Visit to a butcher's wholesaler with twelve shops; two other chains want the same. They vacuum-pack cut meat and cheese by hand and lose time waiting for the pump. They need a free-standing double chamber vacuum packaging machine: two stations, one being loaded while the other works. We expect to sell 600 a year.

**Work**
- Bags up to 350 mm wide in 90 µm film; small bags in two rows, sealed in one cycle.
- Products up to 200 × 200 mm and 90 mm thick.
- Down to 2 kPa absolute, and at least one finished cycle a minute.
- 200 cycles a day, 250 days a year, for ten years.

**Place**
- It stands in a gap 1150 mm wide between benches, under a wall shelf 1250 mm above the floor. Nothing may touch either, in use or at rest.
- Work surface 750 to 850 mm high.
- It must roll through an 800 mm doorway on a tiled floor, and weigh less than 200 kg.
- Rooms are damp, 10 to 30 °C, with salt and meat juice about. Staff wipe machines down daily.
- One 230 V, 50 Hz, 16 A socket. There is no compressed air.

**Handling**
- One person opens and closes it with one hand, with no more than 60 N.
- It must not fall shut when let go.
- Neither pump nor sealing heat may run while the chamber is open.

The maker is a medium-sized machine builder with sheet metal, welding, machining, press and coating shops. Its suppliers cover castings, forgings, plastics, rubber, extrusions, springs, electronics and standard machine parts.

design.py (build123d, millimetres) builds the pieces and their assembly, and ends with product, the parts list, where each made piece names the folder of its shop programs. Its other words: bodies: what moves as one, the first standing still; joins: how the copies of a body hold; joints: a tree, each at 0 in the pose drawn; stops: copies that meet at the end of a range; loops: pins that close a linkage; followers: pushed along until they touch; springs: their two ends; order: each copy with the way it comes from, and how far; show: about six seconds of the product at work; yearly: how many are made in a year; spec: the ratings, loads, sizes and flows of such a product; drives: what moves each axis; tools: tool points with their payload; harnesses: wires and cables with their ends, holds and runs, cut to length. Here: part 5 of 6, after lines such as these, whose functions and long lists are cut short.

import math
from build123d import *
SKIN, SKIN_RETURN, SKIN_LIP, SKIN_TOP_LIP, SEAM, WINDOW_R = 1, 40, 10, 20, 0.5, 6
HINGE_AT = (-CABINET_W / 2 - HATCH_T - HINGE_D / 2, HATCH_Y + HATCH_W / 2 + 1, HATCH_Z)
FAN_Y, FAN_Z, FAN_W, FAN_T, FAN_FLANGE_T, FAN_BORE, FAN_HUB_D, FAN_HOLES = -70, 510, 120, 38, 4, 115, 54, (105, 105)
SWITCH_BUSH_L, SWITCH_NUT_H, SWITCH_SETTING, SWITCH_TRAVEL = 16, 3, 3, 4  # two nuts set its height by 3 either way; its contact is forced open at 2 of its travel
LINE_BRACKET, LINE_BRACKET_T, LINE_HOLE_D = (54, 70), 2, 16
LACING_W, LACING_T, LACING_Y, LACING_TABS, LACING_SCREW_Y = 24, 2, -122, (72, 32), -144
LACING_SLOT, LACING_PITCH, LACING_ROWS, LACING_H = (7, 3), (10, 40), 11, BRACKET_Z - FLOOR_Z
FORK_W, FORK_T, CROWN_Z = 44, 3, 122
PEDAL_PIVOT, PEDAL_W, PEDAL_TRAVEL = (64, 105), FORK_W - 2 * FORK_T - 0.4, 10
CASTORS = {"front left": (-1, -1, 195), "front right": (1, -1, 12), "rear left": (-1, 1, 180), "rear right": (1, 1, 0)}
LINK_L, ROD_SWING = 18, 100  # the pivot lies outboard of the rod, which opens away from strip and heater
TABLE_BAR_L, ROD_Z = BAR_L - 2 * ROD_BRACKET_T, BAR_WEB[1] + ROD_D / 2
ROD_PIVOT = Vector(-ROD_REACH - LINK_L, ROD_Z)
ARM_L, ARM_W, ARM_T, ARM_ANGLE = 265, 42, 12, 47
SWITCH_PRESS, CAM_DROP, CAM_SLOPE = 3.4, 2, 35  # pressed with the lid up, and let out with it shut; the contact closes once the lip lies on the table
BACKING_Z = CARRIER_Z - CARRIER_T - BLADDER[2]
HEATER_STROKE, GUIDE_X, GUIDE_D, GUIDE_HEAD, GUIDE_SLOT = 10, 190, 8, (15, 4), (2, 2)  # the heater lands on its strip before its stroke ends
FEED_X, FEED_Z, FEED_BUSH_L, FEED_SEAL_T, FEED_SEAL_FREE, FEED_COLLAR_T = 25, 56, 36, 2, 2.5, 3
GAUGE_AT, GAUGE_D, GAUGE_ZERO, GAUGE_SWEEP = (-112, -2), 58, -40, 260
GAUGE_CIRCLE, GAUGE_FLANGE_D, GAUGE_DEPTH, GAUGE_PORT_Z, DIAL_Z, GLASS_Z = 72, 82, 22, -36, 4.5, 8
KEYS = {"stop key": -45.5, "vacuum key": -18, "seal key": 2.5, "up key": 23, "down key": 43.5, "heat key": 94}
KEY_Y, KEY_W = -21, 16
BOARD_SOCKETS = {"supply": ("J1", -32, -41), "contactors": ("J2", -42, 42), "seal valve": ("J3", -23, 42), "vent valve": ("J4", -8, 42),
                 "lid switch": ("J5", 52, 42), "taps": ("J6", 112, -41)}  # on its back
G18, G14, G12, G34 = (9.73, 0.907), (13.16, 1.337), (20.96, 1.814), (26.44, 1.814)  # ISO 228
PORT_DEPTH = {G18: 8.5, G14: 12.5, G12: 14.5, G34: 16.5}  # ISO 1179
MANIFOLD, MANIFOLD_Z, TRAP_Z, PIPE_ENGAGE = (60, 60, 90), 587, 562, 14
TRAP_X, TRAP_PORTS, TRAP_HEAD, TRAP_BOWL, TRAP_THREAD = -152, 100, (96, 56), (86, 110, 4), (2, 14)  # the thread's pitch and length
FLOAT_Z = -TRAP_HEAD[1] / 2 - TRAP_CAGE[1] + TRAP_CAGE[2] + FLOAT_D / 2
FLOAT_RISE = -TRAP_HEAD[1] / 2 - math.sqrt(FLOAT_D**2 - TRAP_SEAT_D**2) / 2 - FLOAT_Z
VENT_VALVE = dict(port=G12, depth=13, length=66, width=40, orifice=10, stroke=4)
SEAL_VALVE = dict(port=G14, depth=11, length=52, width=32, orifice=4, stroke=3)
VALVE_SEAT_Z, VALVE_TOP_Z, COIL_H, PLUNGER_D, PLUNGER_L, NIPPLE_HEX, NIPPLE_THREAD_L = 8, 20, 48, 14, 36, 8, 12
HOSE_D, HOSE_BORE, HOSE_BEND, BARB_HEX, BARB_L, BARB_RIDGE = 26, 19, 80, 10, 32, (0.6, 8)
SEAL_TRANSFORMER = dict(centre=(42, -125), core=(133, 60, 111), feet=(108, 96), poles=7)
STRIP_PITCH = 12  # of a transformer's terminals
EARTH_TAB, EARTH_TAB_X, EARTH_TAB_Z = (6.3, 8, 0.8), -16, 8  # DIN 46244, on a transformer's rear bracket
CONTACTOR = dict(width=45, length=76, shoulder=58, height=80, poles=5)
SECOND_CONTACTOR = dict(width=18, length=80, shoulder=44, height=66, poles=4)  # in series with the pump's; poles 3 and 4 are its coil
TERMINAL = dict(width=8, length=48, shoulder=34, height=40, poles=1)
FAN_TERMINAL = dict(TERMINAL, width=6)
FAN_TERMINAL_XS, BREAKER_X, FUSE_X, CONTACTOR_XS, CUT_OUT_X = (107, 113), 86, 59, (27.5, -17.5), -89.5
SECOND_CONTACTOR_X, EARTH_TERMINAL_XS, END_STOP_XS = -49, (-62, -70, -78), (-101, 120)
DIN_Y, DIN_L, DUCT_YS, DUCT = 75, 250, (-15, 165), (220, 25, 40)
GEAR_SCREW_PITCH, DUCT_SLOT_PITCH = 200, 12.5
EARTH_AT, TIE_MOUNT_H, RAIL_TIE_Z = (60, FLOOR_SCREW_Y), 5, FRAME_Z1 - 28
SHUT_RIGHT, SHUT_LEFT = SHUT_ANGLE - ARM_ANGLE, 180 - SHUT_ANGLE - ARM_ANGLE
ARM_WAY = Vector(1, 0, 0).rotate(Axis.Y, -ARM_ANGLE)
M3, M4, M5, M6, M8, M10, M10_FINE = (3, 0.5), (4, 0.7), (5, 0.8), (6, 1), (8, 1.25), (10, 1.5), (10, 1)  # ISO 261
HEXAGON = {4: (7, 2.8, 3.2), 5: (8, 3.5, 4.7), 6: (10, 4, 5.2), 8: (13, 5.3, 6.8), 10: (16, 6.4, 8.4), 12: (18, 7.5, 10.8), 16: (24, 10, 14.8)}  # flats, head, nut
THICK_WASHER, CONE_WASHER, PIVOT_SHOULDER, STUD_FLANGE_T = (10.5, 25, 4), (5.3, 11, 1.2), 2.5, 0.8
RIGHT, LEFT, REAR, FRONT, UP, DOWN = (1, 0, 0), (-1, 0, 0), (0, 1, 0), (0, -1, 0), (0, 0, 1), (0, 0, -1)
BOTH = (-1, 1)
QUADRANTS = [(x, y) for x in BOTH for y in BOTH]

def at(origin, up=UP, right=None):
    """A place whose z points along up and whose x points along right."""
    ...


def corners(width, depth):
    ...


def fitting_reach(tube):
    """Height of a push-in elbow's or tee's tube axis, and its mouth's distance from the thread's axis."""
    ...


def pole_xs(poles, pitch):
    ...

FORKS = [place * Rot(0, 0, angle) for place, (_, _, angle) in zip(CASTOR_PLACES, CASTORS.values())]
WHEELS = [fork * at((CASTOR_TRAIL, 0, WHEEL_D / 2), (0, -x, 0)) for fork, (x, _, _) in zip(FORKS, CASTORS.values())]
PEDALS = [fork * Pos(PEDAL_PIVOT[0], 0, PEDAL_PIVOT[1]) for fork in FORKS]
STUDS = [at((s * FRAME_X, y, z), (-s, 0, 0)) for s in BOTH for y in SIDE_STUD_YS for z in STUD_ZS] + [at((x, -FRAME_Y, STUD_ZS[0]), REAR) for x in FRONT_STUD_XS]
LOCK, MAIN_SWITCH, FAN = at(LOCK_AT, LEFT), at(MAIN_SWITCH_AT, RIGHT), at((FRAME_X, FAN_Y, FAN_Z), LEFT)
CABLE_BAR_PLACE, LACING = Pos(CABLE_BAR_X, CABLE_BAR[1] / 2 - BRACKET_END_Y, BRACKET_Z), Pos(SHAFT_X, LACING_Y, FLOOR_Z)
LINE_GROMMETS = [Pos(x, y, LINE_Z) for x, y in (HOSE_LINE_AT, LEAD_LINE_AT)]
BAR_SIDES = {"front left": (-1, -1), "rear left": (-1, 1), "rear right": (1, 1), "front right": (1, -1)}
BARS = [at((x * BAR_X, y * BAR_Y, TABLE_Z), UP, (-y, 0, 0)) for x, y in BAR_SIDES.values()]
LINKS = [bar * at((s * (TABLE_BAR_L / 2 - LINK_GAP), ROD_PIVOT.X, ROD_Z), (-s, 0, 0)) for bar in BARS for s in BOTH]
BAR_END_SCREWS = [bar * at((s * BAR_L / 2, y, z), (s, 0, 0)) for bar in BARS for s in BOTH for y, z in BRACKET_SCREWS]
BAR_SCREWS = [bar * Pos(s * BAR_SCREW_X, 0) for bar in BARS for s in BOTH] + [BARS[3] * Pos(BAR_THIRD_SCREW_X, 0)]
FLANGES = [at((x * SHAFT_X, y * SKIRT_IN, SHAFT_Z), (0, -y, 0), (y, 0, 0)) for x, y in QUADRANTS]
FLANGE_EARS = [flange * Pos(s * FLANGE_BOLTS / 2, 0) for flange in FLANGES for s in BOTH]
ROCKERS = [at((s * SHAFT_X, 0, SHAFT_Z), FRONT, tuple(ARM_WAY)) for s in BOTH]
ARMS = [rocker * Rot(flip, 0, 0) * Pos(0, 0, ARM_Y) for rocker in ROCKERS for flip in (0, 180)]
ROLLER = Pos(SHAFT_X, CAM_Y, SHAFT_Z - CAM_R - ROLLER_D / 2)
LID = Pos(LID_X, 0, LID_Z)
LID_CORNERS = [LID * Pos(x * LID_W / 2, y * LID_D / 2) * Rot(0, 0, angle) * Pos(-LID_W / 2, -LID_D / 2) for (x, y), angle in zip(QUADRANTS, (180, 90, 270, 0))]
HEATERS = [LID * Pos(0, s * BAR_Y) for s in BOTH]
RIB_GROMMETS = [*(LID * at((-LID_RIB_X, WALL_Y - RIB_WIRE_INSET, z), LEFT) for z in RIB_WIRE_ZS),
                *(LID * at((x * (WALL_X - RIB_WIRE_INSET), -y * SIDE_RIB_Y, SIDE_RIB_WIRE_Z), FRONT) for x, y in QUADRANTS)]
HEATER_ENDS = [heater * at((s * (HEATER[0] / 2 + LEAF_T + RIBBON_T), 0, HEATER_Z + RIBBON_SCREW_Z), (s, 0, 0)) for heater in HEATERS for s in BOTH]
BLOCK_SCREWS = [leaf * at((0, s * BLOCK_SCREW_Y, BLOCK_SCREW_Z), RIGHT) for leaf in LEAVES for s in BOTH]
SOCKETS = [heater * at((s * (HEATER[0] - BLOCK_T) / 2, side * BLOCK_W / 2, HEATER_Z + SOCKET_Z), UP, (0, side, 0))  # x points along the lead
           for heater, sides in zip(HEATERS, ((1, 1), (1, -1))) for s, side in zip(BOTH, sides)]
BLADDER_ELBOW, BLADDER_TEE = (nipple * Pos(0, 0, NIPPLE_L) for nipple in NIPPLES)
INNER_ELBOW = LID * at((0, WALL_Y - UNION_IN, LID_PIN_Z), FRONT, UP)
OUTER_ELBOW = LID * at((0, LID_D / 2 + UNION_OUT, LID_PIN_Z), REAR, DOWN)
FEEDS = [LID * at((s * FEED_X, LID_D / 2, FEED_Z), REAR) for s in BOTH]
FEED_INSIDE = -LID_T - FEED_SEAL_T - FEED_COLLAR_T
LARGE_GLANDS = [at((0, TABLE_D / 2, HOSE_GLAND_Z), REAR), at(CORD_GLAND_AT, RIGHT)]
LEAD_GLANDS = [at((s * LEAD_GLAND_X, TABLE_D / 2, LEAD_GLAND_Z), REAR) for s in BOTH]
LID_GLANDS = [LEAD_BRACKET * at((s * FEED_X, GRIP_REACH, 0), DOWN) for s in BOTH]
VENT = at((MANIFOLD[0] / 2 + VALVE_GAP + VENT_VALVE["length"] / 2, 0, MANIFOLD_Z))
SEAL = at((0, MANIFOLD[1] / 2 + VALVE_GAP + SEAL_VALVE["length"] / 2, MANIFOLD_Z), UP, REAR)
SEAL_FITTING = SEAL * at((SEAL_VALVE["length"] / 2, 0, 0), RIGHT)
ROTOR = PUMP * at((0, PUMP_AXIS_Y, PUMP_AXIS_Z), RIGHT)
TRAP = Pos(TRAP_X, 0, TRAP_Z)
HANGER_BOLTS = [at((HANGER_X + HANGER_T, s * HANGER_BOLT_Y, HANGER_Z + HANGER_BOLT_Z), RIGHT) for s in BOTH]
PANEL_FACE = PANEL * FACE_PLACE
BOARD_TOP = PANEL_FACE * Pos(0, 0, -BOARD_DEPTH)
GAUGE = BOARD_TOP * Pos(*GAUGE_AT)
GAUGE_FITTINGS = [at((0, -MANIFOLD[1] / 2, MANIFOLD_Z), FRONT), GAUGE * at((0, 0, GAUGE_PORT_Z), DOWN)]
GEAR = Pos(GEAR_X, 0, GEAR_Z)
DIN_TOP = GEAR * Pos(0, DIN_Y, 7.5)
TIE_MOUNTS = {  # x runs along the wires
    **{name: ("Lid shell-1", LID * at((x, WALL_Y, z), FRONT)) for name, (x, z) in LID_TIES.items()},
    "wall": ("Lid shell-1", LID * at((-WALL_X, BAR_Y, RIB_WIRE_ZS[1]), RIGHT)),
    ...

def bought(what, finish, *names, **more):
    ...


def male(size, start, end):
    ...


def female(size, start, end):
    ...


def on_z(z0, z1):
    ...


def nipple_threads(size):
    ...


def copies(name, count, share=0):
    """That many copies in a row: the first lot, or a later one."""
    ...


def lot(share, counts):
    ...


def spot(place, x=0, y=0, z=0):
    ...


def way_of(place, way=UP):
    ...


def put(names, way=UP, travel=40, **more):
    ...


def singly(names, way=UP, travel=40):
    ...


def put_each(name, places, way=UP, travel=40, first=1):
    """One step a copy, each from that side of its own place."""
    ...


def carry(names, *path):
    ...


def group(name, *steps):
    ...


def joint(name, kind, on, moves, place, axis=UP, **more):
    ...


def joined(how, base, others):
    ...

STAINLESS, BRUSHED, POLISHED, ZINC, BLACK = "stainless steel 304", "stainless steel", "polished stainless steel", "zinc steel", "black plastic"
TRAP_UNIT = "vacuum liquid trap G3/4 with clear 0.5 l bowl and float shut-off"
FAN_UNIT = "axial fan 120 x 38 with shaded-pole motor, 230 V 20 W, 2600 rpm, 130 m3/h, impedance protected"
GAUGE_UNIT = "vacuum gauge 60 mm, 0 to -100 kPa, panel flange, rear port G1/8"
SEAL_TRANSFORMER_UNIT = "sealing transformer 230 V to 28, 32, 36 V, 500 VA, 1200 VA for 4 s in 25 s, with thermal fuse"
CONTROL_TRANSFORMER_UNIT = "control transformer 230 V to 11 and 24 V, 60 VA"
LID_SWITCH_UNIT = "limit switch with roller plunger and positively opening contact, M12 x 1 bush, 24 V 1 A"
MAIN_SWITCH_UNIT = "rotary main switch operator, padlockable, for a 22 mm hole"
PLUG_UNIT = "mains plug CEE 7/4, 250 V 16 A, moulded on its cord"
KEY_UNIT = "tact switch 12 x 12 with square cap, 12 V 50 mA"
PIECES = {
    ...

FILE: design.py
    **bought(TRAP_UNIT, "clear", "Trap bowl", material="copolyester", threads=[male((TRAP_BOWL[0], TRAP_THREAD[0]), *on_z(0, -TRAP_THREAD[1] - 4))]),
    **bought(TRAP_UNIT, "black rubber", "Trap seal", material="rubber NBR"),
    **bought(TRAP_UNIT, "white plastic", "Trap cage", material="PP"),
    **bought(TRAP_UNIT, "red plastic", "Trap float", material="PP"),
    **bought(FAN_UNIT, BLACK, "Fan", material="PBT-GF30 V0", grams=380),
    **bought(FAN_UNIT, BLACK, "Fan impeller", material="PBT-GF30 V0", grams=120),
    **bought("wire finger guard for a 120 mm fan", "chrome", "Fan guard", material="steel"),
    **bought("hexagon nipple G1/2", "brass", "Vent nipple", material="brass", threads=nipple_threads(G12)),
    **bought("hexagon nipple G1/4", "brass", "Seal nipple", material="brass", threads=nipple_threads(G14)),
    **bought("bonded sealing washer G3/4, steel with a nitrile lip", ZINC, "Large bonded washer", material="steel"),
    **bought("bonded sealing washer G1/2, steel with a nitrile lip", ZINC, "Middle bonded washer", material="steel"),
    **bought("bonded sealing washer G1/4, steel with a nitrile lip", ZINC, "Small bonded washer", material="steel"),
    **bought("air silencer G1/2", "brass", "Silencer", material="brass", threads=[male(G12, *on_z(0, -10))]),
    **bought("hose barb 19 with G3/4 thread", "brass", "Hose barb", material="brass", threads=[male(G34, *on_z(0, -PIPE_ENGAGE))]),
    **bought("wire-reinforced PVC vacuum hose 19 x 26", "#c9d6d2 plastic", "Suction hose", "Exhaust hose", material="PVC", tube=HOSE_D),
    **bought("rubber grommet 26 for a 32 mm hole", "black rubber", "Grommet", material="rubber NBR"),
    **bought("rubber grommet 10 for a 16 mm hole in 2 mm sheet", "black rubber", "Line grommet", material="rubber NBR"),
    **bought("silicone grommet 5 for an 8 mm hole in 4 mm plate", "white rubber", "Rib grommet", material="silicone"),
    **bought("push-on insulating boot for an M6 stud terminal", "black rubber", "Terminal boot", material="silicone"),
    **bought("worm-drive hose clip 20 to 32", BRUSHED, "Hose clip", material=STAINLESS),
    **bought("push-in elbow 10, G1/8", BLACK, "Outer elbow", grams=25, threads=[male(G18, *on_z(0, -7))]),
    **bought("push-in elbow 6, G1/8", BLACK, "Inner elbow", grams=14, threads=[male(G18, *on_z(0, -7))]),
    **bought("push-in branch tee 6, M5", BLACK, "Bladder tee", grams=12, threads=[male(M5, *on_z(0, -4))]),
    **bought("push-in elbow 6, M5", BLACK, "Bladder elbow", grams=9, threads=[male(M5, *on_z(0, -4))]),
    **bought("push-in fitting 10, G1/4", "chrome", "Seal valve fitting", grams=22, threads=[male(G14, *on_z(0, -7))]),
    **bought("push-in fitting 6, G1/8", "chrome", "Gauge fitting", grams=10, threads=[male(G18, *on_z(0, -7))]),
    **bought("cable gland M16 x 1.5, long thread, for 5 to 10 mm", BLACK, "Large gland", material="PA6", threads=[male((16, 1.5), *on_z(0, -12))]),
    **bought("cable gland M12 x 1.5, long thread, for 3 to 6.5 mm", BLACK, "Lead gland", material="PA6", threads=[male((12, 1.5), *on_z(0, -12))]),
    **bought(GAUGE_UNIT, "#e4e8f2 paint", "Gauge case", grams=110, threads=[female(G18, *on_z(GAUGE_PORT_Z, GAUGE_PORT_Z + PORT_DEPTH[G18]))]),
    **bought(GAUGE_UNIT, "black paint", "Gauge hand", material="aluminium"),
    **bought(GAUGE_UNIT, "clear", "Gauge window", material="acrylic"),
    **bought(LID_SWITCH_UNIT, BLACK, "Lid switch", grams=50, threads=[male((12, 1), *on_z(0, SWITCH_BUSH_L))]),
    **bought(LID_SWITCH_UNIT, "steel", "Lid switch roller", grams=10),
    **bought(MAIN_SWITCH_UNIT, "yellow plastic", "Main switch plate", grams=25, threads=[male((22, 1.5), *on_z(0, -13))]),
    **bought(MAIN_SWITCH_UNIT, "red plastic", "Main switch knob", grams=20),
    **bought("switch disconnector block, two poles, 230 V 20 A", BLACK, "Main switch block", grams=110, threads=[female((22, 1.5), *on_z(0, -14))]),
    **bought(PLUG_UNIT, BLACK, "Mains plug", material="PVC"),
    **bought(PLUG_UNIT, "chrome", "Plug pin", "Plug earth contact", material="brass"),
    **bought(KEY_UNIT, BLACK, "Key switch", grams=1),
    **bought(KEY_UNIT, "#0b3f66 plastic", "Key cap", grams=1),
    **bought("two-digit seven-segment LED display 14 mm, 2 V 20 mA", "#39434f plastic", "Display", grams=5),
    **bought("red LED 3 mm on a spacer, 2 V 10 mA", "#4a1016 plastic", "Lamp", grams=0.3),
    **bought(SEAL_TRANSFORMER_UNIT, "dark grey paint", "Sealing transformer", material="steel", grams=5400),
    **bought(SEAL_TRANSFORMER_UNIT, "#d8b64a plastic", "Sealing transformer coil", material="copper winding", grams=2300),
    **bought(CONTROL_TRANSFORMER_UNIT, "dark grey paint", "Control transformer", material="steel", grams=1050),
    **bought(CONTROL_TRANSFORMER_UNIT, "#d8b64a plastic", "Control transformer coil", material="copper winding", grams=400),
    **bought("top-hat rail EN 60715 35 x 7.5", ZINC, "DIN rail", material="steel"),
    **bought("slotted wiring duct 25 x 40", "grey plastic", "Duct", material="PVC"),
    **bought("cover for wiring duct 25", "grey plastic", "Duct cover", material="PVC"),
    **bought("circuit breaker D10, two poles, 230 V 10 A", "white plastic", "Breaker", grams=220),
    **bought("thermal circuit breaker for the rail, one pole, push to reset, 230 V 3.5 A", BLACK, "Heater cut-out", grams=45),
    **bought("rail fuse holder, one pole and neutral, with fuse 10 x 38, 230 V 1 A", "white plastic", "Fuse holder", grams=65),
    **bought("contactor 230 V 12 A, coil 24 V", "#d5d7d2 plastic", "Contactor", grams=330),
    **bought("modular contactor for the rail, two poles, 230 V 9 A motor load, coil 24 V", "#d5d7d2 plastic", "Second contactor", grams=130),
    **bought("rail terminal 2.5 mm2", "grey plastic", "Fan terminal", grams=9),
    **bought("rail earth terminal 6 mm2", "#8fb52a plastic", "Earth terminal", grams=22),
    **bought("rail end clamp", "grey plastic", "End stop", grams=9),
    **bought("self-adhesive cable tie mount 19 x 19", "white plastic", "Tie mount", material="PA6"),

    **bought("ISO7045 M3x12", BRUSHED, "Bracket screw"),
    **bought("spring pin ISO 8752 3 x 8, stainless", BRUSHED, "Rod stop pin", material="stainless spring steel 301"),
    **bought("ISO7045 M4x6", BRUSHED, "Bar screw"),
    **bought("ISO7045 M4x8", BRUSHED, "Tongue screw"),
    **bought("ISO7045 M4x12", BRUSHED, "Bonding screw", "Fan screw"),
    **bought("ISO7045 M4x20", BRUSHED, "Block screw"),
    **bought("insulating shoulder bush for M4, 6 x 7.5, flange 10, PEEK", "#b8a88a plastic", "Block bush", material="PEEK"),
    **bought("ISO4026 M4x6", BRUSHED, "Pinch screw"),
    **bought("wave spring washer 5.7 x 9 x 0.15, 0.8 high, 15 N at 0.5", BRUSHED, "Rod wave washer", material="stainless spring steel 301", flexible=True),
    **bought("slotted shoulder screw DIN 923 M4 x 2.5, A2", BRUSHED, "Rod pivot screw", material=STAINLESS, threads=[male(M4, *on_z(-PIVOT_SHOULDER, -PIVOT_SHOULDER - 6))]),
    **bought("ISO7045 M5x8", BRUSHED, "Floor screw", "Skin screw", "Cover screw", "Lacing screw"),
    **bought("ISO7045 M5x10", POLISHED, "Bezel screw"),
    **bought("ISO7045 M5x12", BRUSHED, "Transformer screw", "Rail screw"),
    **bought("ISO4017 M5x10", BRUSHED, "Ribbon screw"),
    **bought("conical washer DIN 6796 for M5, A2", BRUSHED, "Ribbon washer", material=STAINLESS),
    **bought("ISO7045 M6x16", POLISHED, "Shaft cap screw"),
    **bought("pan head screw DIN 7985 M10 x 30, A2", POLISHED, "Flange screw", material=STAINLESS, threads=[male(M10, *on_z(0, -30))]),
    **bought("TAPPING 2.9x9.5", ZINC, "Panel screw"),
    **bought("ISO7045 M5x10", BRUSHED, "Carrier screw"),
    **bought("ISO4762 M5x12", BRUSHED, "Heater screw"),
    **bought("ISO10642 M5x12", BRUSHED, "Guide screw"),
    **bought("flanged button head screw ISO 7380-2 M6 x 10, A2", POLISHED, "Pin screw", material=STAINLESS, threads=[male(M6, *on_z(0, -10))]),
    **bought("ISO4762 M6x35", BRUSHED, "Arm screw", "Crank screw"),
    **bought("ISO4026 M6x6", "blackened steel", "Insert set screw"),
    **bought("ISO4017 M6x16", BRUSHED, "Hanger bolt"),
    **bought("ISO4017 M6x20", BRUSHED, "Earth stud"),
    **bought("ISO4017 M6x30", BRUSHED, "Gear plate bolt"),
    **bought("ISO4017 M8x12", ZINC, "Castor bolt"),
    **bought("ISO4017 M8x20", BRUSHED, "Table bolt", "Lacing bolt"),
    **bought("ISO4017 M10x25", ZINC, "Anchor bolt"),
    **bought("ISO4017 M10x55", ZINC, "Axle bolt"),
    **bought("DIN6799 9", BRUSHED, "Sheave clip"),
    **bought("weld pin ISO 13918 UT 6 x 12, A2", BRUSHED, "Bar pin", material=STAINLESS),
    **bought("weld stud ISO 13918 PT M6 x 12, A2", BRUSHED, "Weld stud", material=STAINLESS, threads=[male(M6, *on_z(1.5, 12.8))]),
    **bought("CLINCH M5", BRUSHED, "Clinch nut"),  # the hardened kind for stainless sheet
    **bought("ISO4032 M4", BRUSHED, "Bonding nut"),
    **bought("ISO4032 M6", BRUSHED, "Skin nut", "Hanger nut", "Earth nut", "Gear plate nut"),
    **bought("ISO4032 M6", "brass", "Feedthrough nut", material="brass"),
    **bought("ISO4032 M8", BRUSHED, "Lacing nut"),
    **bought("weld nut DIN 929 M8, A2", BRUSHED, "Table nut", material=STAINLESS, threads=[female(M8, *on_z(0, HEXAGON[8][2]))]),
    **bought("ISO4032 M10", BRUSHED, "Flange nut", "Eye bolt nut"),
    **bought("ISO10511 M4", BRUSHED, "Fan nut"),
    **bought("ISO7040 M8", BRUSHED, "Pump nut"),
    **bought("ISO7040 M10", ZINC, "Axle nut", "Crank pin nut", "Anchor nut"),
    **bought("ISO4035 M10x1", BRUSHED, "Nipple nut"),
    **bought("panel nut M12 x 1, 3 high", ZINC, "Lid switch nut", material="steel", threads=[female((12, 1), *on_z(0, SWITCH_NUT_H))]),
    **bought("ISO4035 M12x1.5", ZINC, "Lead gland nut"),
    **bought("ISO4035 M16x1", ZINC, "Lock nut"),
    **bought("ISO4035 M16x1.5", ZINC, "Large gland nut"),
    **bought("ISO7089 M6", BRUSHED, "Skin washer", "Hanger washer"),
    **bought("ISO7089 M8", ZINC, "Castor washer"),
    **bought("thick washer DIN 7349 for M10, A2", BRUSHED, "Flange washer", material=STAINLESS),
}

ROCKER_PIECES = {"Shaft": 1, "Flange insert": 2, "Insert set screw": 4, "Arm": 2, "Arm key": 2, "Arm clamp": 2, "Arm screw": 4, "Shaft cap": 2, "Shaft cap screw": 2,
                 "Eye bearing outer": 2, "Crank": 1, "Crank key": 1, "Crank clamp": 1, "Crank screw": 2, "Crank pin": 1, "Crank pin nut": 1, "Spring sheave": 1, "Sheave clip": 1}
LID_WELDED = {"Lid corner": 4, "Lid rib": 2, "Lid side rib": 4, "Carrier lug": 4, "Lid pin": 4, "Lid union": 1, "Lead bracket": 1, "Rim bar": 4}
LID_PIECES = {"Lid shell": 1, **LID_WELDED, "Groove strip": 2, "Lid gasket": 1, "Heater carrier": 2, "Carrier screw": 8, "Bladder": 2, "Bladder nipple": 2, "Nipple nut": 2,
              "Return spring": 4, "Outer elbow": 1, "Inner elbow": 1, "Bladder tee": 1, "Bladder elbow": 1, "Feedthrough bush": 2, "Feedthrough seal": 2,
              "Feedthrough stud": 2, "Feedthrough nut": 6, "Terminal boot": 2, "Eye bearing inner": 4, "Pin screw": 4, "Rib grommet": 6, "Tie mount": 6}
HEATER_PIECES = {"Heater bar": 1, "End insulator": 2, "End block": 2, "Block bush": 4, "Block screw": 4, "Pinch screw": 2, "Mica strip": 1, "Ribbon": 1, "Ribbon cloth": 1,
                 "Ribbon spring": 2, "Ribbon clamp": 2, "Ribbon washer": 2, "Ribbon screw": 2, "Backing strip": 1, "Heater screw": 2, "Guide bolt": 2, "Guide screw": 2}
RAIL_DEVICES = {"Breaker": 1, "Fuse holder": 1, "Contactor": 2, "Second contactor": 1, "Fan terminal": 2, "Earth terminal": 3, "Heater cut-out": 1}
HEATER_NAMES = ("front heater", "rear heater")

BODIES = {
    "frame": [],
    "left rocker": lot(0, ROCKER_PIECES),
    "right rocker": lot(1, ROCKER_PIECES) + ["Switch cam-1", "Crank clamp-3", *copies("Crank screw", 2, 2)],
    "lid": lot(0, LID_PIECES) + lot(1, {"Lead gland": 2, "Lead gland nut": 2}),
    **{name: lot(k, HEATER_PIECES) for k, name in enumerate(HEATER_NAMES)},
    **{f"{side} bag rod": lot(k, {"Bag rod": 1, "Rod link": 2}) for k, side in enumerate(BAR_SIDES)},
    **{f"{side} fork": lot(k, {"Castor fork": 1, "Axle bolt": 1, "Axle nut": 1}) for k, side in enumerate(CASTORS)},
    **{f"{side} wheel": lot(k, {"Wheel hub": 1, "Tyre": 1}) for k, side in enumerate(CASTORS)},
    **{f"{side} pedal": lot(k, {"Brake pedal": 1, "Pedal pad": 1}) for k, side in enumerate(CASTORS)},
    **{name: copies("Key cap", 1, k) for k, name in enumerate(KEYS)},
    "pump rotor": ["Pump rotor-1"],
    "fan impeller": ["Fan impeller-1"],
    "float": ["Trap float-1"],
    "vent plunger": ["Vent valve plunger-1"],
    "seal plunger": ["Seal valve plunger-1"],
    "switch roller": ["Lid switch roller-1"],
    "gauge hand": ["Gauge hand-1"],
    "main switch knob": ["Main switch knob-1"],
    "hatch": ["Oil hatch-1", "Hinge moving leaf-1", "Lock body-1", "Lock nut-1"],
    "lock": ["Lock barrel-1", "Lock tongue-1", "Tongue screw-1"],
}

JOINTS = [
    joint("swing", "hinge", "frame", "left rocker", ROCKERS[0], range=[SHUT_RIGHT, SHUT_LEFT]),
    joint("right shaft", "hinge", "frame", "right rocker", ROCKERS[1]),  # this and the lid pivot follow the swing
    joint("lid pivot", "hinge", "left rocker", "lid", ROCKERS[0] * Pos(ARM_L, 0)),
    *(joint(name, "slide", "lid", name, heater * Pos(0, 0, BACKING_Z), DOWN, range=[0, HEATER_STROKE]) for name, heater in zip(HEATER_NAMES, HEATERS)),
    joint("pump", "hinge", "frame", "pump rotor", ROTOR),
    joint("fan", "hinge", "frame", "fan impeller", FAN * Pos(0, 0, FAN_T / 2)),
    joint("trap float", "slide", "frame", "float", TRAP * Pos(0, 0, FLOAT_Z), range=[0, FLOAT_RISE], holds_by="load"),
    joint("vent valve", "slide", "frame", "vent plunger", VENT * Pos(0, 0, VALVE_TOP_Z), range=[0, VENT_VALVE["stroke"]]),
    joint("seal valve", "slide", "frame", "seal plunger", SEAL * Pos(0, 0, VALVE_TOP_Z), DOWN, range=[0, SEAL_VALVE["stroke"]]),
    joint("lid switch", "slide", "frame", "switch roller", ROLLER, DOWN, range=[-SWITCH_PRESS, SWITCH_TRAVEL - SWITCH_PRESS]),
    joint("gauge", "hinge", "frame", "gauge hand", GAUGE, range=[0, GAUGE_SWEEP], holds_by="load"),
    joint("main switch", "hinge", "frame", "main switch knob", MAIN_SWITCH, DOWN, range=[0, 90], holds_by=["Main switch plate-1", "Main switch knob-1"]),
    joint("oil hatch", "hinge", "frame", "hatch", Pos(HINGE_AT), DOWN, range=[0, 180], after={"hatch lock": 90}, holds_by="hand"),
    joint("hatch lock", "hinge", "hatch", "lock", LOCK, range=[0, 90], holds_by=["Lock body-1", "Lock barrel-1"]),
    *(joint(name, "slide", "frame", name, BOARD_TOP * Pos(x, KEY_Y), DOWN, range=[0, 0.3]) for name, x in KEYS.items()),
    *(joint(f"{side} bag rod", "hinge", "frame", f"{side} bag rod", bar * Pos(0, ROD_PIVOT.X, ROD_Z), RIGHT, range=[0, ROD_SWING],
            holds_by=[f"Rod wave washer-{2 * k}", f"Rod link-{2 * k}"]) for k, (side, bar) in enumerate(zip(BAR_SIDES, BARS), 1)),
    *(joint(f"{side} swivel", "hinge", "frame", f"{side} fork", fork * Pos(0, 0, CROWN_Z)) for side, fork in zip(CASTORS, FORKS)),
    *(joint(f"{side} wheel", "hinge", f"{side} fork", f"{side} wheel", wheel) for side, wheel in zip(CASTORS, WHEELS)),
    *(joint(f"{side} brake", "hinge", f"{side} fork", f"{side} pedal", pedal, REAR, range=[0, PEDAL_TRAVEL], holds_by=[f"Castor fork-{k}", f"Brake pedal-{k}"])
      for k, (side, pedal) in enumerate(zip(CASTORS, PEDALS), 1)),
]

JOINS = [
    # frame: MIG
    *([side, rail, "weld"] for k, name in enumerate(("Bottom rail", "Top rail")) for rail in copies(name, 2) for side in copies("Side rail", 2, k)),
    *([post, f"{name}-{k % 2 + 1}", "weld"] for k, post in enumerate(copies("Corner post", 4)) for name in ("Bottom rail", "Top rail")),
    *([member, rail, "weld"] for member in copies("Cross member", 4) for rail in copies("Bottom rail", 2)),
    *([pad, rail, "weld"] for k, pad in enumerate(copies("Castor pad", 4)) for rail in (f"Bottom rail-{k // 2 + 1}", f"Side rail-{k % 2 + 1}")),
    *([f"Long neck strip-{k}", f"Top rail-{k}", "weld"] for k in (1, 2)),
    *([f"Side neck strip-{k}", f"Side rail-{k + 2}", "weld"] for k in (1, 2)),
    *joined("weld", "Top rail-1", ["Switch bracket-1", "Cable bar-1"]),
    ["Line bracket-1", "Top rail-2", "weld"],
    *joined("snap", "Line bracket-1", copies("Line grommet", 2)),
    # skins: capacitor discharge studs, spot-welded hinge and stiffener
    *joined("weld", "Left skin-1", [*copies("Weld stud", 6), "Hinge stiffener-1", "Hinge fixed leaf-1"]),
    *joined("weld", "Right skin-1", copies("Weld stud", 6, 1)),
    *joined("weld", "Front skin-1", copies("Weld stud", 4, 3)),
    ["Hinge moving leaf-1", "Oil hatch-1", "weld"],
    *joined("press", "Front skin-1", copies("Clinch nut", 8)),
    # table, lid and bag rods: TIG; the bar lugs in their bevels and dressed flush, the rim bars all round, the groove strips on their inner side
    *joined("weld", "Table plate-1", lot(0, {"Front skirt": 1, "Rear skirt": 1, "Table rib": 6, "Table bearer": 2, "Port boss": 1, "Port collar": 1, "Bar lug": 8, "Bar pin": 4})),
    *joined("weld", "Front skirt-1", lot(0, {"Rear skirt": 1, "Table rib": 6, "Table bearer": 2})),
    *joined("weld", "Rear skirt-1", lot(0, {"Table rib": 6, "Table bearer": 2})),
    *([nut, f"Table bearer-{k // 2 + 1}", "weld"] for k, nut in enumerate(copies("Table nut", 4))),
    ["Weld stud-17", "Table bearer-2", "weld"],
    *joined("weld", "Lid shell-1", lot(0, LID_WELDED)),
    *([f"Lid side rib-{k + 1}", f"Lid rib-{k // 2 + 1}", "weld"] for k in range(4)),
    *([f"Rim bar-{k + 1}", other, "weld"] for k in range(4) for other in (f"Lid corner-{k + 1}", f"Lid rib-{k // 2 + 1}", f"Lid side rib-{k + 1}", f"Groove strip-{k % 2 + 1}")),
    *([f"Rim bar-{a}", f"Rim bar-{b}", "weld"] for a in (1, 4) for b in (2, 3)),
    *([grommet, rib, "snap"] for grommet, rib in zip(copies("Rib grommet", 6), ["Lid rib-1"] * 2 + [f"Lid side rib-{k}" for k in (2, 1, 4, 3)])),
    *([link, f"Bag rod-{k // 2 + 1}", "weld"] for k, link in enumerate(copies("Rod link", 8))),
    *([pin, bracket, "press"] for pin, bracket in zip(copies("Rod stop pin", 8), copies("Rod bracket", 8))),
    *([strip, bar, "snap"] for strip, bar in zip(copies("Pressure strip", 4), [*copies("Table bar", 3), "Three screw table bar-1"])),
    ["Lid gasket-1", "Lid shell-1", "press"],  # between the shell and both groove strips
    *([f"Terminal boot-{k}", f"Feedthrough stud-{k}", "press"] for k in (1, 2)),
    *([f"Eye bearing outer-{k}", f"Arm-{k}", "press"] for k in (1, 2, 3, 4)),
    *([f"Mica strip-{k}", f"Heater bar-{k}", "glue"] for k in (1, 2)),  # heat-proof silicone
    *([f"Ribbon cloth-{k}", f"Heater bar-{k}", "glue"] for k in (1, 2)),
    *joined("press", "Suction hose-1", copies("Hose barb", 2)),
    *joined("clamp", "Suction hose-1", copies("Hose clip", 2)),
    ["Hose barb-3", "Exhaust hose-1", "press"], ["Hose clip-3", "Exhaust hose-1", "clamp"], ["Grommet-1", "Floor plate-1", "snap"],
    *([f"Pedal pad-{k}", f"Brake pedal-{k}", "press"] for k in (1, 2, 3, 4)),  # the castor comes with its pad fitted
    ["Overlay-1", "Bezel-1", "glue"], ["Membrane-1", "Overlay-1", "glue"],
    *joined("solder", "Control board-1", lot(0, {"Display": 1, "Lamp": 7, "Key switch": 6})),
    *joined("snap", "DIN rail-1", lot(0, RAIL_DEVICES)),
    *joined("clamp", "DIN rail-1", copies("End stop", 2)),
    *([f"Tie mount-{k}", base, "glue"] for k, (base, _) in enumerate(TIE_MOUNTS.values(), 1)),
    *([f"Duct cover-{k}", f"Duct-{k}", "snap"] for k in (1, 2)),
]


def tie_mount_steps(on):
    return [put(f"Tie mount-{k}", way_of(place), 50) for k, (base, place) in enumerate(TIE_MOUNTS.values(), 1) if base == on]


def castor_steps(k):  # the castor comes with its axle fitted
    unit = lot(k, {"Castor plate": 1, "Castor fork": 1, "Wheel hub": 1, "Tyre": 1, "Brake pedal": 1, "Pedal pad": 1})
    return [put(unit, DOWN), *singly(copies("Castor washer", 4, k), DOWN, 8), *singly(copies("Castor bolt", 4, k), DOWN, 14),
            put(f"Axle bolt-{k + 1}", way_of(WHEELS[k], DOWN), 60), put(f"Axle nut-{k + 1}", way_of(WHEELS[k]))]


def fan_steps():
    outward = [Vector(way_of(FAN, (x, y, 0))).normalized() * 30 for x, y in corners(*FAN_HOLES)]
    return [put(["Fan-1", "Fan impeller-1"], LEFT), *(carry(nut, way, (-100, 0, 0)) for nut, way in zip(copies("Fan nut", 8), 2 * outward)),
            put(copies("Fan screw", 4), RIGHT), put("Fan guard-1", LEFT), put(copies("Fan screw", 4, 1), LEFT)]


def heater_steps(k):
    """The bar is strung on the bench; the carrier takes its bladder and the sprung backing strip."""
    n, name = k + 1, HEATER_NAMES[k]
    ends = HEATER_ENDS[2 * k:2 * n]
    return [group(f"{name} bar", put(f"Heater bar-{n}"), *(step for piece in ("End insulator", "End block") for step in put_each(piece, ends, first=2 * k + 1)),
                  *(step for piece in ("Block bush", "Block screw") for step in put_each(piece, BLOCK_SCREWS[4 * k:4 * n], first=4 * k + 1)),
                  put(copies("Pinch screw", 2, k), DOWN), put(f"Mica strip-{n}", DOWN), *put_each("Ribbon spring", ends, first=2 * k + 1), put(f"Ribbon-{n}", FRONT),
                  *(step for piece in ("Ribbon clamp", "Ribbon washer", "Ribbon screw") for step in put_each(piece, ends, first=2 * k + 1)), put(f"Ribbon cloth-{n}", DOWN)),
            group(name, put(f"Heater carrier-{n}"), put([f"Bladder-{n}", f"Bladder nipple-{n}"], DOWN), put(f"Nipple nut-{n}"), put(("Bladder elbow-1", "Bladder tee-1")[k]),
                  put(f"Backing strip-{n}", DOWN), put(copies("Return spring", 2, k)), put(copies("Guide bolt", 2, k), UP, 60), put(copies("Guide screw", 2, k), DOWN))]


def arm_steps(ks, outward):
    """Two arms with their bearings go on from one side, then clamps and caps."""
    def those(name):
        return [f"{name}-{k}" for k in ks]
    return [*(group(f"arm {k}", put(f"Arm-{k}"), put([f"Eye bearing outer-{k}", f"Eye bearing inner-{k}"], outward)) for k in ks),
            put(those("Arm key"), outward), put([f"@arm {k}" for k in ks], outward), put(those("Arm clamp"), outward),
            put([screw for k in ks for screw in copies("Arm screw", 2, k - 1)], -ARM_WAY), put(those("Shaft cap"), outward), put(those("Shaft cap screw"), outward)]


def bar_steps(k, bar):
    links = LINKS[2 * k:2 * k + 2]
    return [group(f"bag rod {k + 1}", put(f"Bag rod-{k + 1}"), *put_each("Rod link", links, DOWN, first=2 * k + 1)),
            group(f"bar {k + 1}", put(bar), put(f"Pressure strip-{k + 1}"), *(step for piece in ("Rod bracket", "Rod stop pin") for step in put_each(piece, links, DOWN, first=2 * k + 1)),
                  *put_each("Bracket screw", BAR_END_SCREWS[4 * k:4 * k + 4], first=4 * k + 1),
                  put(f"@bag rod {k + 1}"), put(copies("Rod wave washer", 2, k)), *put_each("Rod pivot screw", links, first=2 * k + 1)),
            put(f"@bar {k + 1}")]


OUT_BY_THE_REAR, UNDER_THE_RIB = (0, 600, 0), ARM_WAY.rotate(Axis.Y, 90) * 90
# Threadlocker goes on the castor bolts and on the pin, shaft cap, arm, crank, guide, bracket and rod pivot screws.
# The flange nuts and arm screws are tightened last, with the lid lying level on shims at each station in turn
# Nuts and screws that hold a ring terminal are tightened after their lead is laid
ORDER = [
    put("Bottom rail-1"), put(copies("Side rail", 2) + copies("Cross member", 4), REAR), put("Bottom rail-2", REAR), put(copies("Castor pad", 4), DOWN),
    put(copies("Corner post", 4), UP, 60), put(copies("Top rail", 2), UP, 60), put(copies("Side rail", 2, 1), UP, 60),
    put(copies("Long neck strip", 2)), put(copies("Side neck strip", 2)), put(["Switch bracket-1", "Cable bar-1", "Line bracket-1"], DOWN),
    *(step for k in range(4) for step in castor_steps(k)),
    carry("Floor plate-1", (0, 0, 50), OUT_BY_THE_REAR), *singly(copies("Floor screw", 6), UP, 60), put("Bonding screw-1", FRONT), put("Bonding nut-1", REAR),
    put("Earth stud-1", DOWN), put("Earth nut-1"), put("Earth nut-2"), *tie_mount_steps("Floor plate-1"), put(copies("Line grommet", 2)),
    group("switch", put(["Lid switch-1", "Lid switch roller-1"]), put("Lid switch nut-1", UP, 60)),
    carry("@switch", (0, 0, -100), OUT_BY_THE_REAR), put("Lid switch nut-2"), *tie_mount_steps("Top rail-2"), *tie_mount_steps("Side rail-4"),
    group("front", put("Front skin-1"), put(copies("Weld stud", 4, 3) + copies("Clinch nut", 8), REAR), *tie_mount_steps("Front skin-1")),
    put("@front", FRONT, 60), put(copies("Skin screw", 3)),
    group("left side", put("Left skin-1"), put([*copies("Weld stud", 6), "Hinge stiffener-1"], RIGHT),
          put("Oil hatch-1", LEFT), put(["Hinge fixed leaf-1", "Hinge moving leaf-1"], LEFT),
          put(["Lock body-1", "Lock barrel-1"], LEFT), put("Lock nut-1", RIGHT), put("Lock tongue-1", RIGHT), put("Tongue screw-1", RIGHT)),
    group("right side", put("Right skin-1"), put(copies("Weld stud", 6, 1), LEFT), put(["Main switch plate-1", "Main switch knob-1"], RIGHT),
          put("Main switch block-1", LEFT), put("Large gland-2", RIGHT), put("Large gland nut-2", LEFT), *tie_mount_steps("Right skin-1"), *fan_steps()),
    put("@left side", LEFT, 60), put("@right side", RIGHT, 60), *put_each("Skin washer", STUDS, travel=45),
    *put_each("Skin nut", STUDS[:12], travel=45), carry(copies("Skin nut", 4, 3), (0, 45, 0), (0, 0, 100), OUT_BY_THE_REAR),
    group("pump set", put(["Pump-1", "Pump rotor-1"]), put("Large bonded washer-1"), put("Hose barb-1"),
          *singly(["Large bonded washer-3", "Hose barb-3", "Exhaust hose-1", "Hose clip-3"], DOWN, 150)),
    put("Grommet-1"), put(copies("Pump mount", 4)), put(copies("Pump nut", 4), DOWN), put("@pump set", UP, 550),
    *(carry(nut, (0, 0, 14), (0, 30 * y, 0), (0, 0, 520)) for nut, (_, y) in zip(copies("Pump nut", 4, 1), QUADRANTS)),
    group("switchgear", put("Gear plate-1"), put(["DIN rail-1", *copies("Duct", 2)]), put(copies("Rail screw", 6), UP, 60),
          put(["Sealing transformer-1", "Sealing transformer coil-1"]), put(["Control transformer-1", "Control transformer coil-1"]), put(copies("Transformer screw", 8)),
          *singly(lot(0, RAIL_DEVICES), UP, 100), *tie_mount_steps("Gear plate-1"), put("End stop-1", LEFT), put("End stop-2", RIGHT)),
    carry("Lacing strip-1", (60, 0, 0), (0, 150, 0), (0, 0, 550)), carry("Lacing screw-1", (0, 0, -100), (60, 0, 0), OUT_BY_THE_REAR),
    carry("Lacing bolt-1", (0, 0, 100), (60, 0, 0), OUT_BY_THE_REAR), put("Lacing nut-1", DOWN),
    put(copies("Spring anchor", 2), UP, 550), carry(copies("Anchor bolt", 2), (0, 0, 70), OUT_BY_THE_REAR), put(copies("Anchor nut", 2), DOWN),
    put(lot(0, {"Mains plug": 1, "Plug pin": 2, "Plug earth contact": 2}), REAR),
    put(copies("Gear spacer", 4)), put("@switchgear", UP, 550), put(copies("Gear plate bolt", 4)), put(copies("Gear plate nut", 4), DOWN),
    group("hose", put("Suction hose-1"), put("Hose clip-1", DOWN), put("Hose clip-2", RIGHT)),
    group("valves", put("Manifold-1"), *tie_mount_steps("Manifold-1"),
          *singly(["Middle bonded washer-1", "Vent nipple-1", "Middle bonded washer-2", ["Vent valve body-1", "Vent valve coil-1", "Vent valve plunger-1"], "Silencer-1"], RIGHT),
          *singly(["Small bonded washer-1", "Seal nipple-1", "Small bonded washer-2", ["Seal valve body-1", "Seal valve coil-1", "Seal valve plunger-1"], "Seal valve fitting-1"], REAR),
          put("Gauge fitting-1", FRONT), put("Down pipe-1"),
          *singly(["Cross pipe-1", ["Trap head-1", "Trap seal-1", "Trap bowl-1", "Trap cage-1", "Trap float-1"], "Large bonded washer-2", "Hose barb-2"], LEFT)),
    group("table", put("Table plate-1"), put("Port boss-1", DOWN), put(copies("Table rib", 6) + copies("Table bearer", 2), DOWN), *singly(copies("Table nut", 4)),
          carry("Weld stud-17", (-30, 0, 0), (0, 0, -120)), put("Front skirt-1", FRONT, 300), put("Rear skirt-1", REAR, 300), put(["Port collar-1", *copies("Bar lug", 8), *copies("Bar pin", 4)]),
          carry("Earth nut-3", (-30, 0, 0), (0, 0, -120)),
          *(put([f"Flange housing-{k}", f"Flange insert-{k}"], DOWN, 100) for k in (1, 2, 3, 4)),
          *put_each("Flange screw", FLANGE_EARS, DOWN), *put_each("Flange washer", FLANGE_EARS), *put_each("Flange nut", FLANGE_EARS),
          put(copies("Shaft", 2), FRONT, 620), *put_each("Insert set screw", [flange * at((0, 0, 0), way) for flange in FLANGES for way in (LEFT, FRONT)], travel=10),
          put(copies("Crank key", 2), -ARM_WAY, 15), put([*copies("Crank", 2), "Switch cam-1"], -ARM_WAY, 20), carry(copies("Crank clamp", 3), ARM_WAY * 14, UNDER_THE_RIB, (0, 0, -100)),
          *(carry(screw, ARM_WAY * 36, (0, -20, 0), ARM_WAY * -9, UNDER_THE_RIB, (0, 0, -100)) for screw in copies("Crank screw", 6)),
          put(copies("Crank pin", 2), FRONT), put(copies("Crank pin nut", 2), REAR), put(copies("Spring sheave", 2), FRONT), put(copies("Sheave clip", 2), ARM_WAY, 20),
          put(["Large gland-1", *copies("Lead gland", 2)], REAR), put(["Large gland nut-1", *copies("Lead gland nut", 2)], FRONT), put("@valves", DOWN),
          carry("Trap hanger-1", (0, -100, 0), (0, 0, -380)), *(carry(copies(name, 2), (22, 0, 0), (0, -100, 0), (0, 0, -380)) for name in ("Hanger washer", "Hanger bolt")),
          put(copies("Hanger washer", 2, 1), UP, 20), put(copies("Hanger bolt", 2, 1), UP, 20), *put_each("Hanger nut", HANGER_BOLTS, DOWN, 20), put("@hose", LEFT)),
    put("@table", UP, 400),
    *(carry(f"Table bolt-{k}", (0, 0, -30), (-x * 70, 0, 0), (0, 0, -50), OUT_BY_THE_REAR) for k, (x, _) in enumerate(QUADRANTS, 1)),
    *(step for k, bar in enumerate([*copies("Table bar", 3), "Three screw table bar-1"]) for step in bar_steps(k, bar)),
    *put_each("Bar screw", BAR_SCREWS, FRONT),
    *heater_steps(0), *heater_steps(1),

    group("lid", put("Lid shell-1"), *put_each("Lid corner", LID_CORNERS, (1, 1, 1)),
          put(["Lid pin-1", "Lid pin-3"], FRONT), put(["Lid pin-2", "Lid pin-4", "Lid union-1", "Lead bracket-1"], REAR),
          put(copies("Lid rib", 2) + copies("Carrier lug", 4), DOWN, 160), put(copies("Lid side rib", 4), DOWN, 160),
          *singly(copies("Rim bar", 4) + copies("Groove strip", 2), DOWN), *put_each("Rib grommet", RIB_GROMMETS, travel=15),
          put(copies("Lead gland", 2, 1), DOWN), put(copies("Lead gland nut", 2, 1)), put("Inner elbow-1", FRONT), put("Outer elbow-1", REAR), *tie_mount_steps("Lid shell-1"),
          put(copies("Feedthrough bush", 2), REAR), put(copies("Feedthrough seal", 2), FRONT), carry(copies("Feedthrough stud", 2), (0, -90, 0), (0, 0, -120)),
          put(copies("Feedthrough nut", 2), REAR), put(copies("Feedthrough nut", 2, 1), REAR), put(copies("Feedthrough nut", 2, 2), FRONT),
          put([f"@{name}" for name in HEATER_NAMES], DOWN, 110), put(copies("Carrier screw", 8), DOWN, 80),
          put([f"@{name} bar" for name in HEATER_NAMES], DOWN, 80), put(copies("Heater screw", 4), DOWN, 80), put("Lid gasket-1", DOWN)),
    *arm_steps((2, 4), REAR), carry("@lid", (0, -60, 0), (0, 0, 200)), *arm_steps((1, 3), FRONT),
    *put_each("Pin screw", ARMS), put(copies("Terminal boot", 2), REAR),
    *(group(f"anchor {k}", put(f"Eye bolt-{k}"), put(f"Eye bolt nut-{k}", DOWN)) for k in (1, 2)),
    put(copies("Eye bolt nut", 2, 1), REAR, 150), carry(["@anchor 1", "@anchor 2"], (0, 0, 140), OUT_BY_THE_REAR), put(copies("Balance spring", 2), FRONT, 25),
    group("board", put("Control board-1"), put(["Display-1", *copies("Lamp", 7)], way_of(PANEL_FACE)),
          *(put([f"Key switch-{k}", f"Key cap-{k}"], way_of(PANEL_FACE)) for k in range(1, 7))),
    group("panel", put("Bezel-1"), *singly(["Overlay-1", "Membrane-1"], way_of(PANEL_FACE)), put("Bezel gasket-1", REAR),
          *(put(names, way_of(PANEL_FACE, DOWN)) for names in ("@board", ["Gauge case-1", "Gauge hand-1", "Gauge window-1"], copies("Panel screw", 9), "Gauge fitting-2"))),
    put("@panel", FRONT, 120), put(copies("Bezel screw", 8), FRONT),
    carry(copies("Duct cover", 2), (0, 0, 200), OUT_BY_THE_REAR), put("Rear cover-1", REAR), put(copies("Cover screw", 8), REAR),
]


def mouth(copy, place, tube, way=UP, **more):
    height, reach = fitting_reach(tube)
    point = (0, 0, reach) if way == UP else (way[0] * reach, 0, height)
    return {"on": copy, "by": "fitting", "at": spot(place, *point), "out": way_of(place, way), **more}


def ring_end(copy, place, size, out):
    return {"on": copy, "by": f"ring M{size}", "at": spot(place), "out": out, "row": way_of(place)}


def ferrules(copy, points, out):
    """Screw terminals side by side, numbered from 1."""
    middle = [round(sum(values) / len(points), 3) for values in zip(*points)]
    return {"on": copy, "by": "ferrule", "at": middle, "out": out, "pins": {str(k): point for k, point in enumerate(points, 1)}}


def rail_end(copy, x, device, out, *poles):
    xs = pole_xs(device["poles"], device["width"] / device["poles"])
    return ferrules(copy, [spot(DIN_TOP, x + xs[pole - 1], out[1] * device["length"] / 2, device["shoulder"] - 14) for pole in poles], out)


def contactor_end(k, out, *poles):
    return rail_end(f"Contactor-{k}", CONTACTOR_XS[k - 1], CONTACTOR, out, *poles)


def second_contactor_end(out, *poles):
    return rail_end("Second contactor-1", SECOND_CONTACTOR_X, SECOND_CONTACTOR, out, *poles)


def fan_end(k, out):
    return rail_end(f"Fan terminal-{k}", FAN_TERMINAL_XS[k - 1], FAN_TERMINAL, out, 1)


def earth_end(k, out):
    return rail_end(f"Earth terminal-{k}", EARTH_TERMINAL_XS[k - 1], TERMINAL, out, 1)


def transformer_end(copy, transformer, out, *poles):
    strip, xs = GEAR * Pos(*transformer["centre"], transformer["core"][2] + 10), pole_xs(transformer["poles"], STRIP_PITCH)
    return ferrules(copy, [spot(strip, xs[pole - 1], out[1] * 10) for pole in poles], out)


def main_switch_end(row):
    return ferrules("Main switch block-1", [spot(MAIN_SWITCH, s * 12, row * 15, -SKIN - 50) for s in BOTH], LEFT)


def board_end(name):
    return {"board": "Control board-1", "ref": BOARD_SOCKETS[name][0], "keyed": "colour of the housing"}


def unit_lead(copy, place, out):
    return {"on": copy, "by": "lead", "at": spot(place), "out": way_of(place, out)}


def ties(*names, bundle=4.2):
    return {name: {"tie": f"Tie mount-{k}", "at": spot(place, z=TIE_MOUNT_H + bundle / 2), "along": way_of(place, RIGHT)}
            for k, (name, (_, place)) in enumerate(TIE_MOUNTS.items(), 1) if name in names}


def rib_holds(*numbers):
    return {f"rib{k}": {"by": f"Rib grommet-{k}", "at": spot(RIB_GROMMETS[k - 1]), "along": way_of(RIB_GROMMETS[k - 1])} for k in numbers}


def laced(row, side, bundle):
    """A tie on an edge or the front of the lacing strip, at a row of slots counted from its middle."""
    x, y = side[0] * (LACING_W + bundle) / 2, side[1] * (LACING_T + bundle) / 2 - LACING_T / 2
    return {"tie": "Lacing strip-1", "at": spot(LACING, x, y, LACING_H / 2 + row * LACING_PITCH[1]), "along": DOWN}


def line_hold(k):
    return {"by": f"Line grommet-{k}", "at": spot(LINE_GROMMETS[k - 1], z=LINE_BRACKET_T / 2), "along": DOWN}


def gland_hold(copy, place):
    return {"by": copy, "at": spot(place, z=10), "along": way_of(place)}


def in_duct(k, slot, aside=0, z=22):
    """A point in a duct, or beside it, at a slot counted from its middle."""
    return spot(GEAR, slot * DUCT_SLOT_PITCH, DUCT_YS[k - 1] + aside, z)


def breakouts(k, *slots):
    return {f"b{n}": {"at": in_duct(k, slot), "along": LEFT} for n, slot in enumerate(slots, 1)}


def dressed(*via, duct=None):
    return {"via": via, "dressed": True, **({"in": f"Duct-{duct}"} if duct else {})}


def link(name, after, start, end, via, holds=None, cover=None, **content):
    """A harness with two ends, a and b."""
    run = {"via": ["a", *via, "b"], **({"cover": cover} if cover else {})}
    return {"name": name, "after": after, "ends": {"a": start, "b": end}, "holds": holds or {}, "runs": [run], **content}


def hose(tube):
    return [{"kind": f"clear PU hose {tube}x{0.65 * tube:.1f}", "d": tube, "from": "a", "to": "b"}]


def pin_to_pin(nets, size, colours, amps, start="a", end="b"):
    return [[net, f"{start}.{k}", f"{end}.{k}", f"{size} {colour}", amps] for k, (net, colour) in enumerate(zip(nets, colours), 1)]


def mains_pair(circuit, start, end, amps):
    return pin_to_pin((f"L{circuit}", f"N{circuit}"), "1.5 mm2", ("brown", "blue"), amps, start, end)


def to_terminals(circuit, start, amps, size="1.5 mm2"):
    return [[f"L{circuit}", f"{start}.1", "live.1", f"{size} brown", amps], [f"N{circuit}", f"{start}.2", "neutral.1", f"{size} blue", amps]]


def mains_cores(circuit, amps):
    return [[f"L{circuit}", "1", "1", "brown", amps], [f"N{circuit}", "2", "2", "blue", amps], ["PE", "3", "3", "green-yellow", 0]]


def two_cores(nets, amps, start="a", end="b", size=0.5, diameter=5):
    return {"kind": f"2x{size} cable", "d": diameter, "from": start, "to": end, "cores": [[nets[0], "1", "1", "red", amps], [nets[1], "2", "2", "white", amps]]}


def coil_lead(copy, place, valve):
    return unit_lead(copy, place * Pos(0, -valve["width"] / 2 - 10, VALVE_TOP_Z + 28), FRONT)


def heater_end(k):
    """The ferrule passes the ribs' grommets, and is pinched in its block from below."""
    return ferrules(f"End block-{k}", [spot(SOCKETS[k - 1])], way_of(SOCKETS[k - 1], RIGHT))


def earth_tab(copy, centre, core, **_):
    return {"on": copy, "by": "spade 6.3", "at": spot(GEAR * Pos(*centre), EARTH_TAB_X, core[1] / 2 + 2 + EARTH_TAB[1], EARTH_TAB_Z), "out": REAR}


def inner_feed(k, out):
    return ring_end(f"Feedthrough stud-{k}", FEEDS[k - 1] * at((0, 0, FEED_INSIDE), DOWN), 6, out)


def heater_wire(net, start="a.1", end="b.1"):
    return [[net, start, end, "4 mm2 silicone red", 14]]  # 28 A for 7 s in a cycle of 28 s


EARTH_WIRE, MAINS_AMPS, PUMP_AMPS, SEAL_AMPS, FAN_AMPS = "1.5 mm2 green-yellow", 9, 5, 3.5, 0.1

# Supplies
#   230 V, 9 A: plug, cord, main switch, breaker D10, which bears the inrush and guards the tap leads; from there through the rear duct to the fuse and contactors 1 and 2.
#   11 V, 0.5 A and 24 V, 2 A: control transformer behind the 1 A fuse, to the board by the control supply leads.
#   28, 32 or 36 V at 25, 28 or 32 A in pulses: sealing transformer behind contactor 1, up to 5.2 A while the pump is off; relays on the board choose the primary tap.
#   The 3.5 A thermal cut-out in its primary feels the working pulses as 2.7 A at most, and trips on a bridged ribbon before the lid leads overheat.
#   One side of the secondary is bonded to earth.
# Loads and inputs
#   Pump motor, 230 V 5 A: contactor 2, front duct, second contactor, pump cable; each contactor has its own relay on the board.
#   Cabinet fan, 230 V 0.1 A: the 1 A fuse, front duct, fan terminals, fan cable; it runs while the main switch is on.
#   Both ribbons in series: sealing transformer, lid leads, feedthroughs, heater leads and link.
#   Contactor coils, seal valve and vent valve, 24 V: relays on the board; coil leads and the valves' own cables.
#   Lid switch: lid switch cable; it feeds the coils of the relays for all three contactors and the taps, so an open lid stops heat and pump whatever the program does.
#   Time-out: a timer of its own on the board opens a second relay in contactor 1's coil circuit after 11 s; the sealing time is set up to 8 s.
#   Welded contactor: the tap relays lie in series with it, and drop 0.3 s after that second relay.
#   Stop key: on the board; it opens that relay directly, and the program drops all three contactors and opens the vent valve. The main switch cuts the supply.
#   Earth: cord to the rail's earth terminals, and from them to pump, transformer cores and the stud through floor plate and rear rail; from the frame's bonding screw to the table.
#   The stud's head and the skins' washers bear on masked spots of the frame.
HARNESSES = [
    link("Rear bladder hose", "Carrier screw-1", mouth("Inner elbow-1", INNER_ELBOW, 6, RIGHT), mouth("Bladder-2", BLADDER_TEE, 6, RIGHT, drawn="Bladder tee-1"), [52], cables=hose(6)),
    link("Front bladder hose", "Carrier screw-1", mouth("Bladder tee-1", BLADDER_TEE, 6, LEFT), mouth("Bladder-1", BLADDER_ELBOW, 6, RIGHT, drawn="Bladder elbow-1"),
         [140, "crown1", 121, "crown2", 140], ties("crown1", "crown2", bundle=6), cables=hose(6)),
    link("Lid hose", "Pin screw-4", mouth("Outer elbow-1", OUTER_ELBOW, 10, RIGHT), mouth("Seal valve fitting-1", SEAL_FITTING, 10),
         [375, [60, 385, 770], "gland", 121, "bracket", 116], {"gland": gland_hold("Large gland-1", LARGE_GLANDS[0]), "bracket": line_hold(1)}, cables=hose(10)),
    link("Gauge hose", "@panel", mouth("Gauge fitting-1", GAUGE_FITTINGS[0], 6), mouth("Gauge fitting-2", GAUGE_FITTINGS[1], 6),
         [170, "lace", 130], {"lace": laced(3, LEFT, 6)}, cables=hose(6)),

    link("Rear heater lead", "Heater screw-1", inner_feed(1, LEFT), heater_end(3), [30, "rib1", 88, "upper", 100], rib_holds(1) | ties("upper"), wires=heater_wire("SEAL1")),
    link("Heater link", "Heater screw-1", heater_end(4), heater_end(2), [130, "rib5", 132, "rib6", 130], rib_holds(5, 6), wires=heater_wire("LINK")),
    link("Front heater lead", "Heater screw-1", inner_feed(2, way_of(Rot(0, -30, 0), RIGHT)), heater_end(1),
         [90, spot(LID, 65, 263, 48), "loop", 105, spot(LID, 0, 262, 24), "rib2", 127, "lower", 105, "wall", 133, "rib3", 132, "rib4", 130],
         rib_holds(2, 3, 4) | ties("loop", "lower", "wall"), wires=heater_wire("SEAL2")),
    {"name": "Lid leads", "after": "Pin screw-4",
     "ends": {**{f"feed{k}": ring_end(f"Feedthrough nut-{k}", feed * Pos(0, 0, FEED_BUSH_L + HEXAGON[6][2]), 6, DOWN) for k, feed in enumerate(FEEDS, 1)},
              "secondary": transformer_end("Sealing transformer-1", SEAL_TRANSFORMER, REAR, 6, 7)},
     "holds": {**ties("rail1", "rail2", "rail3", "rail4", "lead1", "lead2", "lead3", bundle=8),
               **{f"gland{k}": gland_hold(f"Lead gland-{k}", gland) for k, gland in enumerate(LEAD_GLANDS + LID_GLANDS, 1)},
               "fork": {"at": spot(LINE_GROMMETS[1], z=39), "along": DOWN}, "bracket": line_hold(2)},
     "runs": [["feed1", 43, "gland3", 320, [70, 355, 770], "gland1", 108, "fork"], ["feed2", 43, "gland4", 320, [150, 345, 760], "gland2", 90, "fork"],
              {"via": ["fork", 38, "bracket"], "cover": "sleeve"},
              ["bracket", 112, "rail1", 141, "rail2", 141, "rail3", 135, [445, 215, RAIL_TIE_Z], "rail4", 135, "lead1", 150, [452, 62, 495], "lead2", 148, "lead3", 150, "secondary"]],
     "wires": heater_wire("SEAL1", "secondary.1", "feed1.1") + heater_wire("SEAL2", "secondary.2", "feed2.1")},
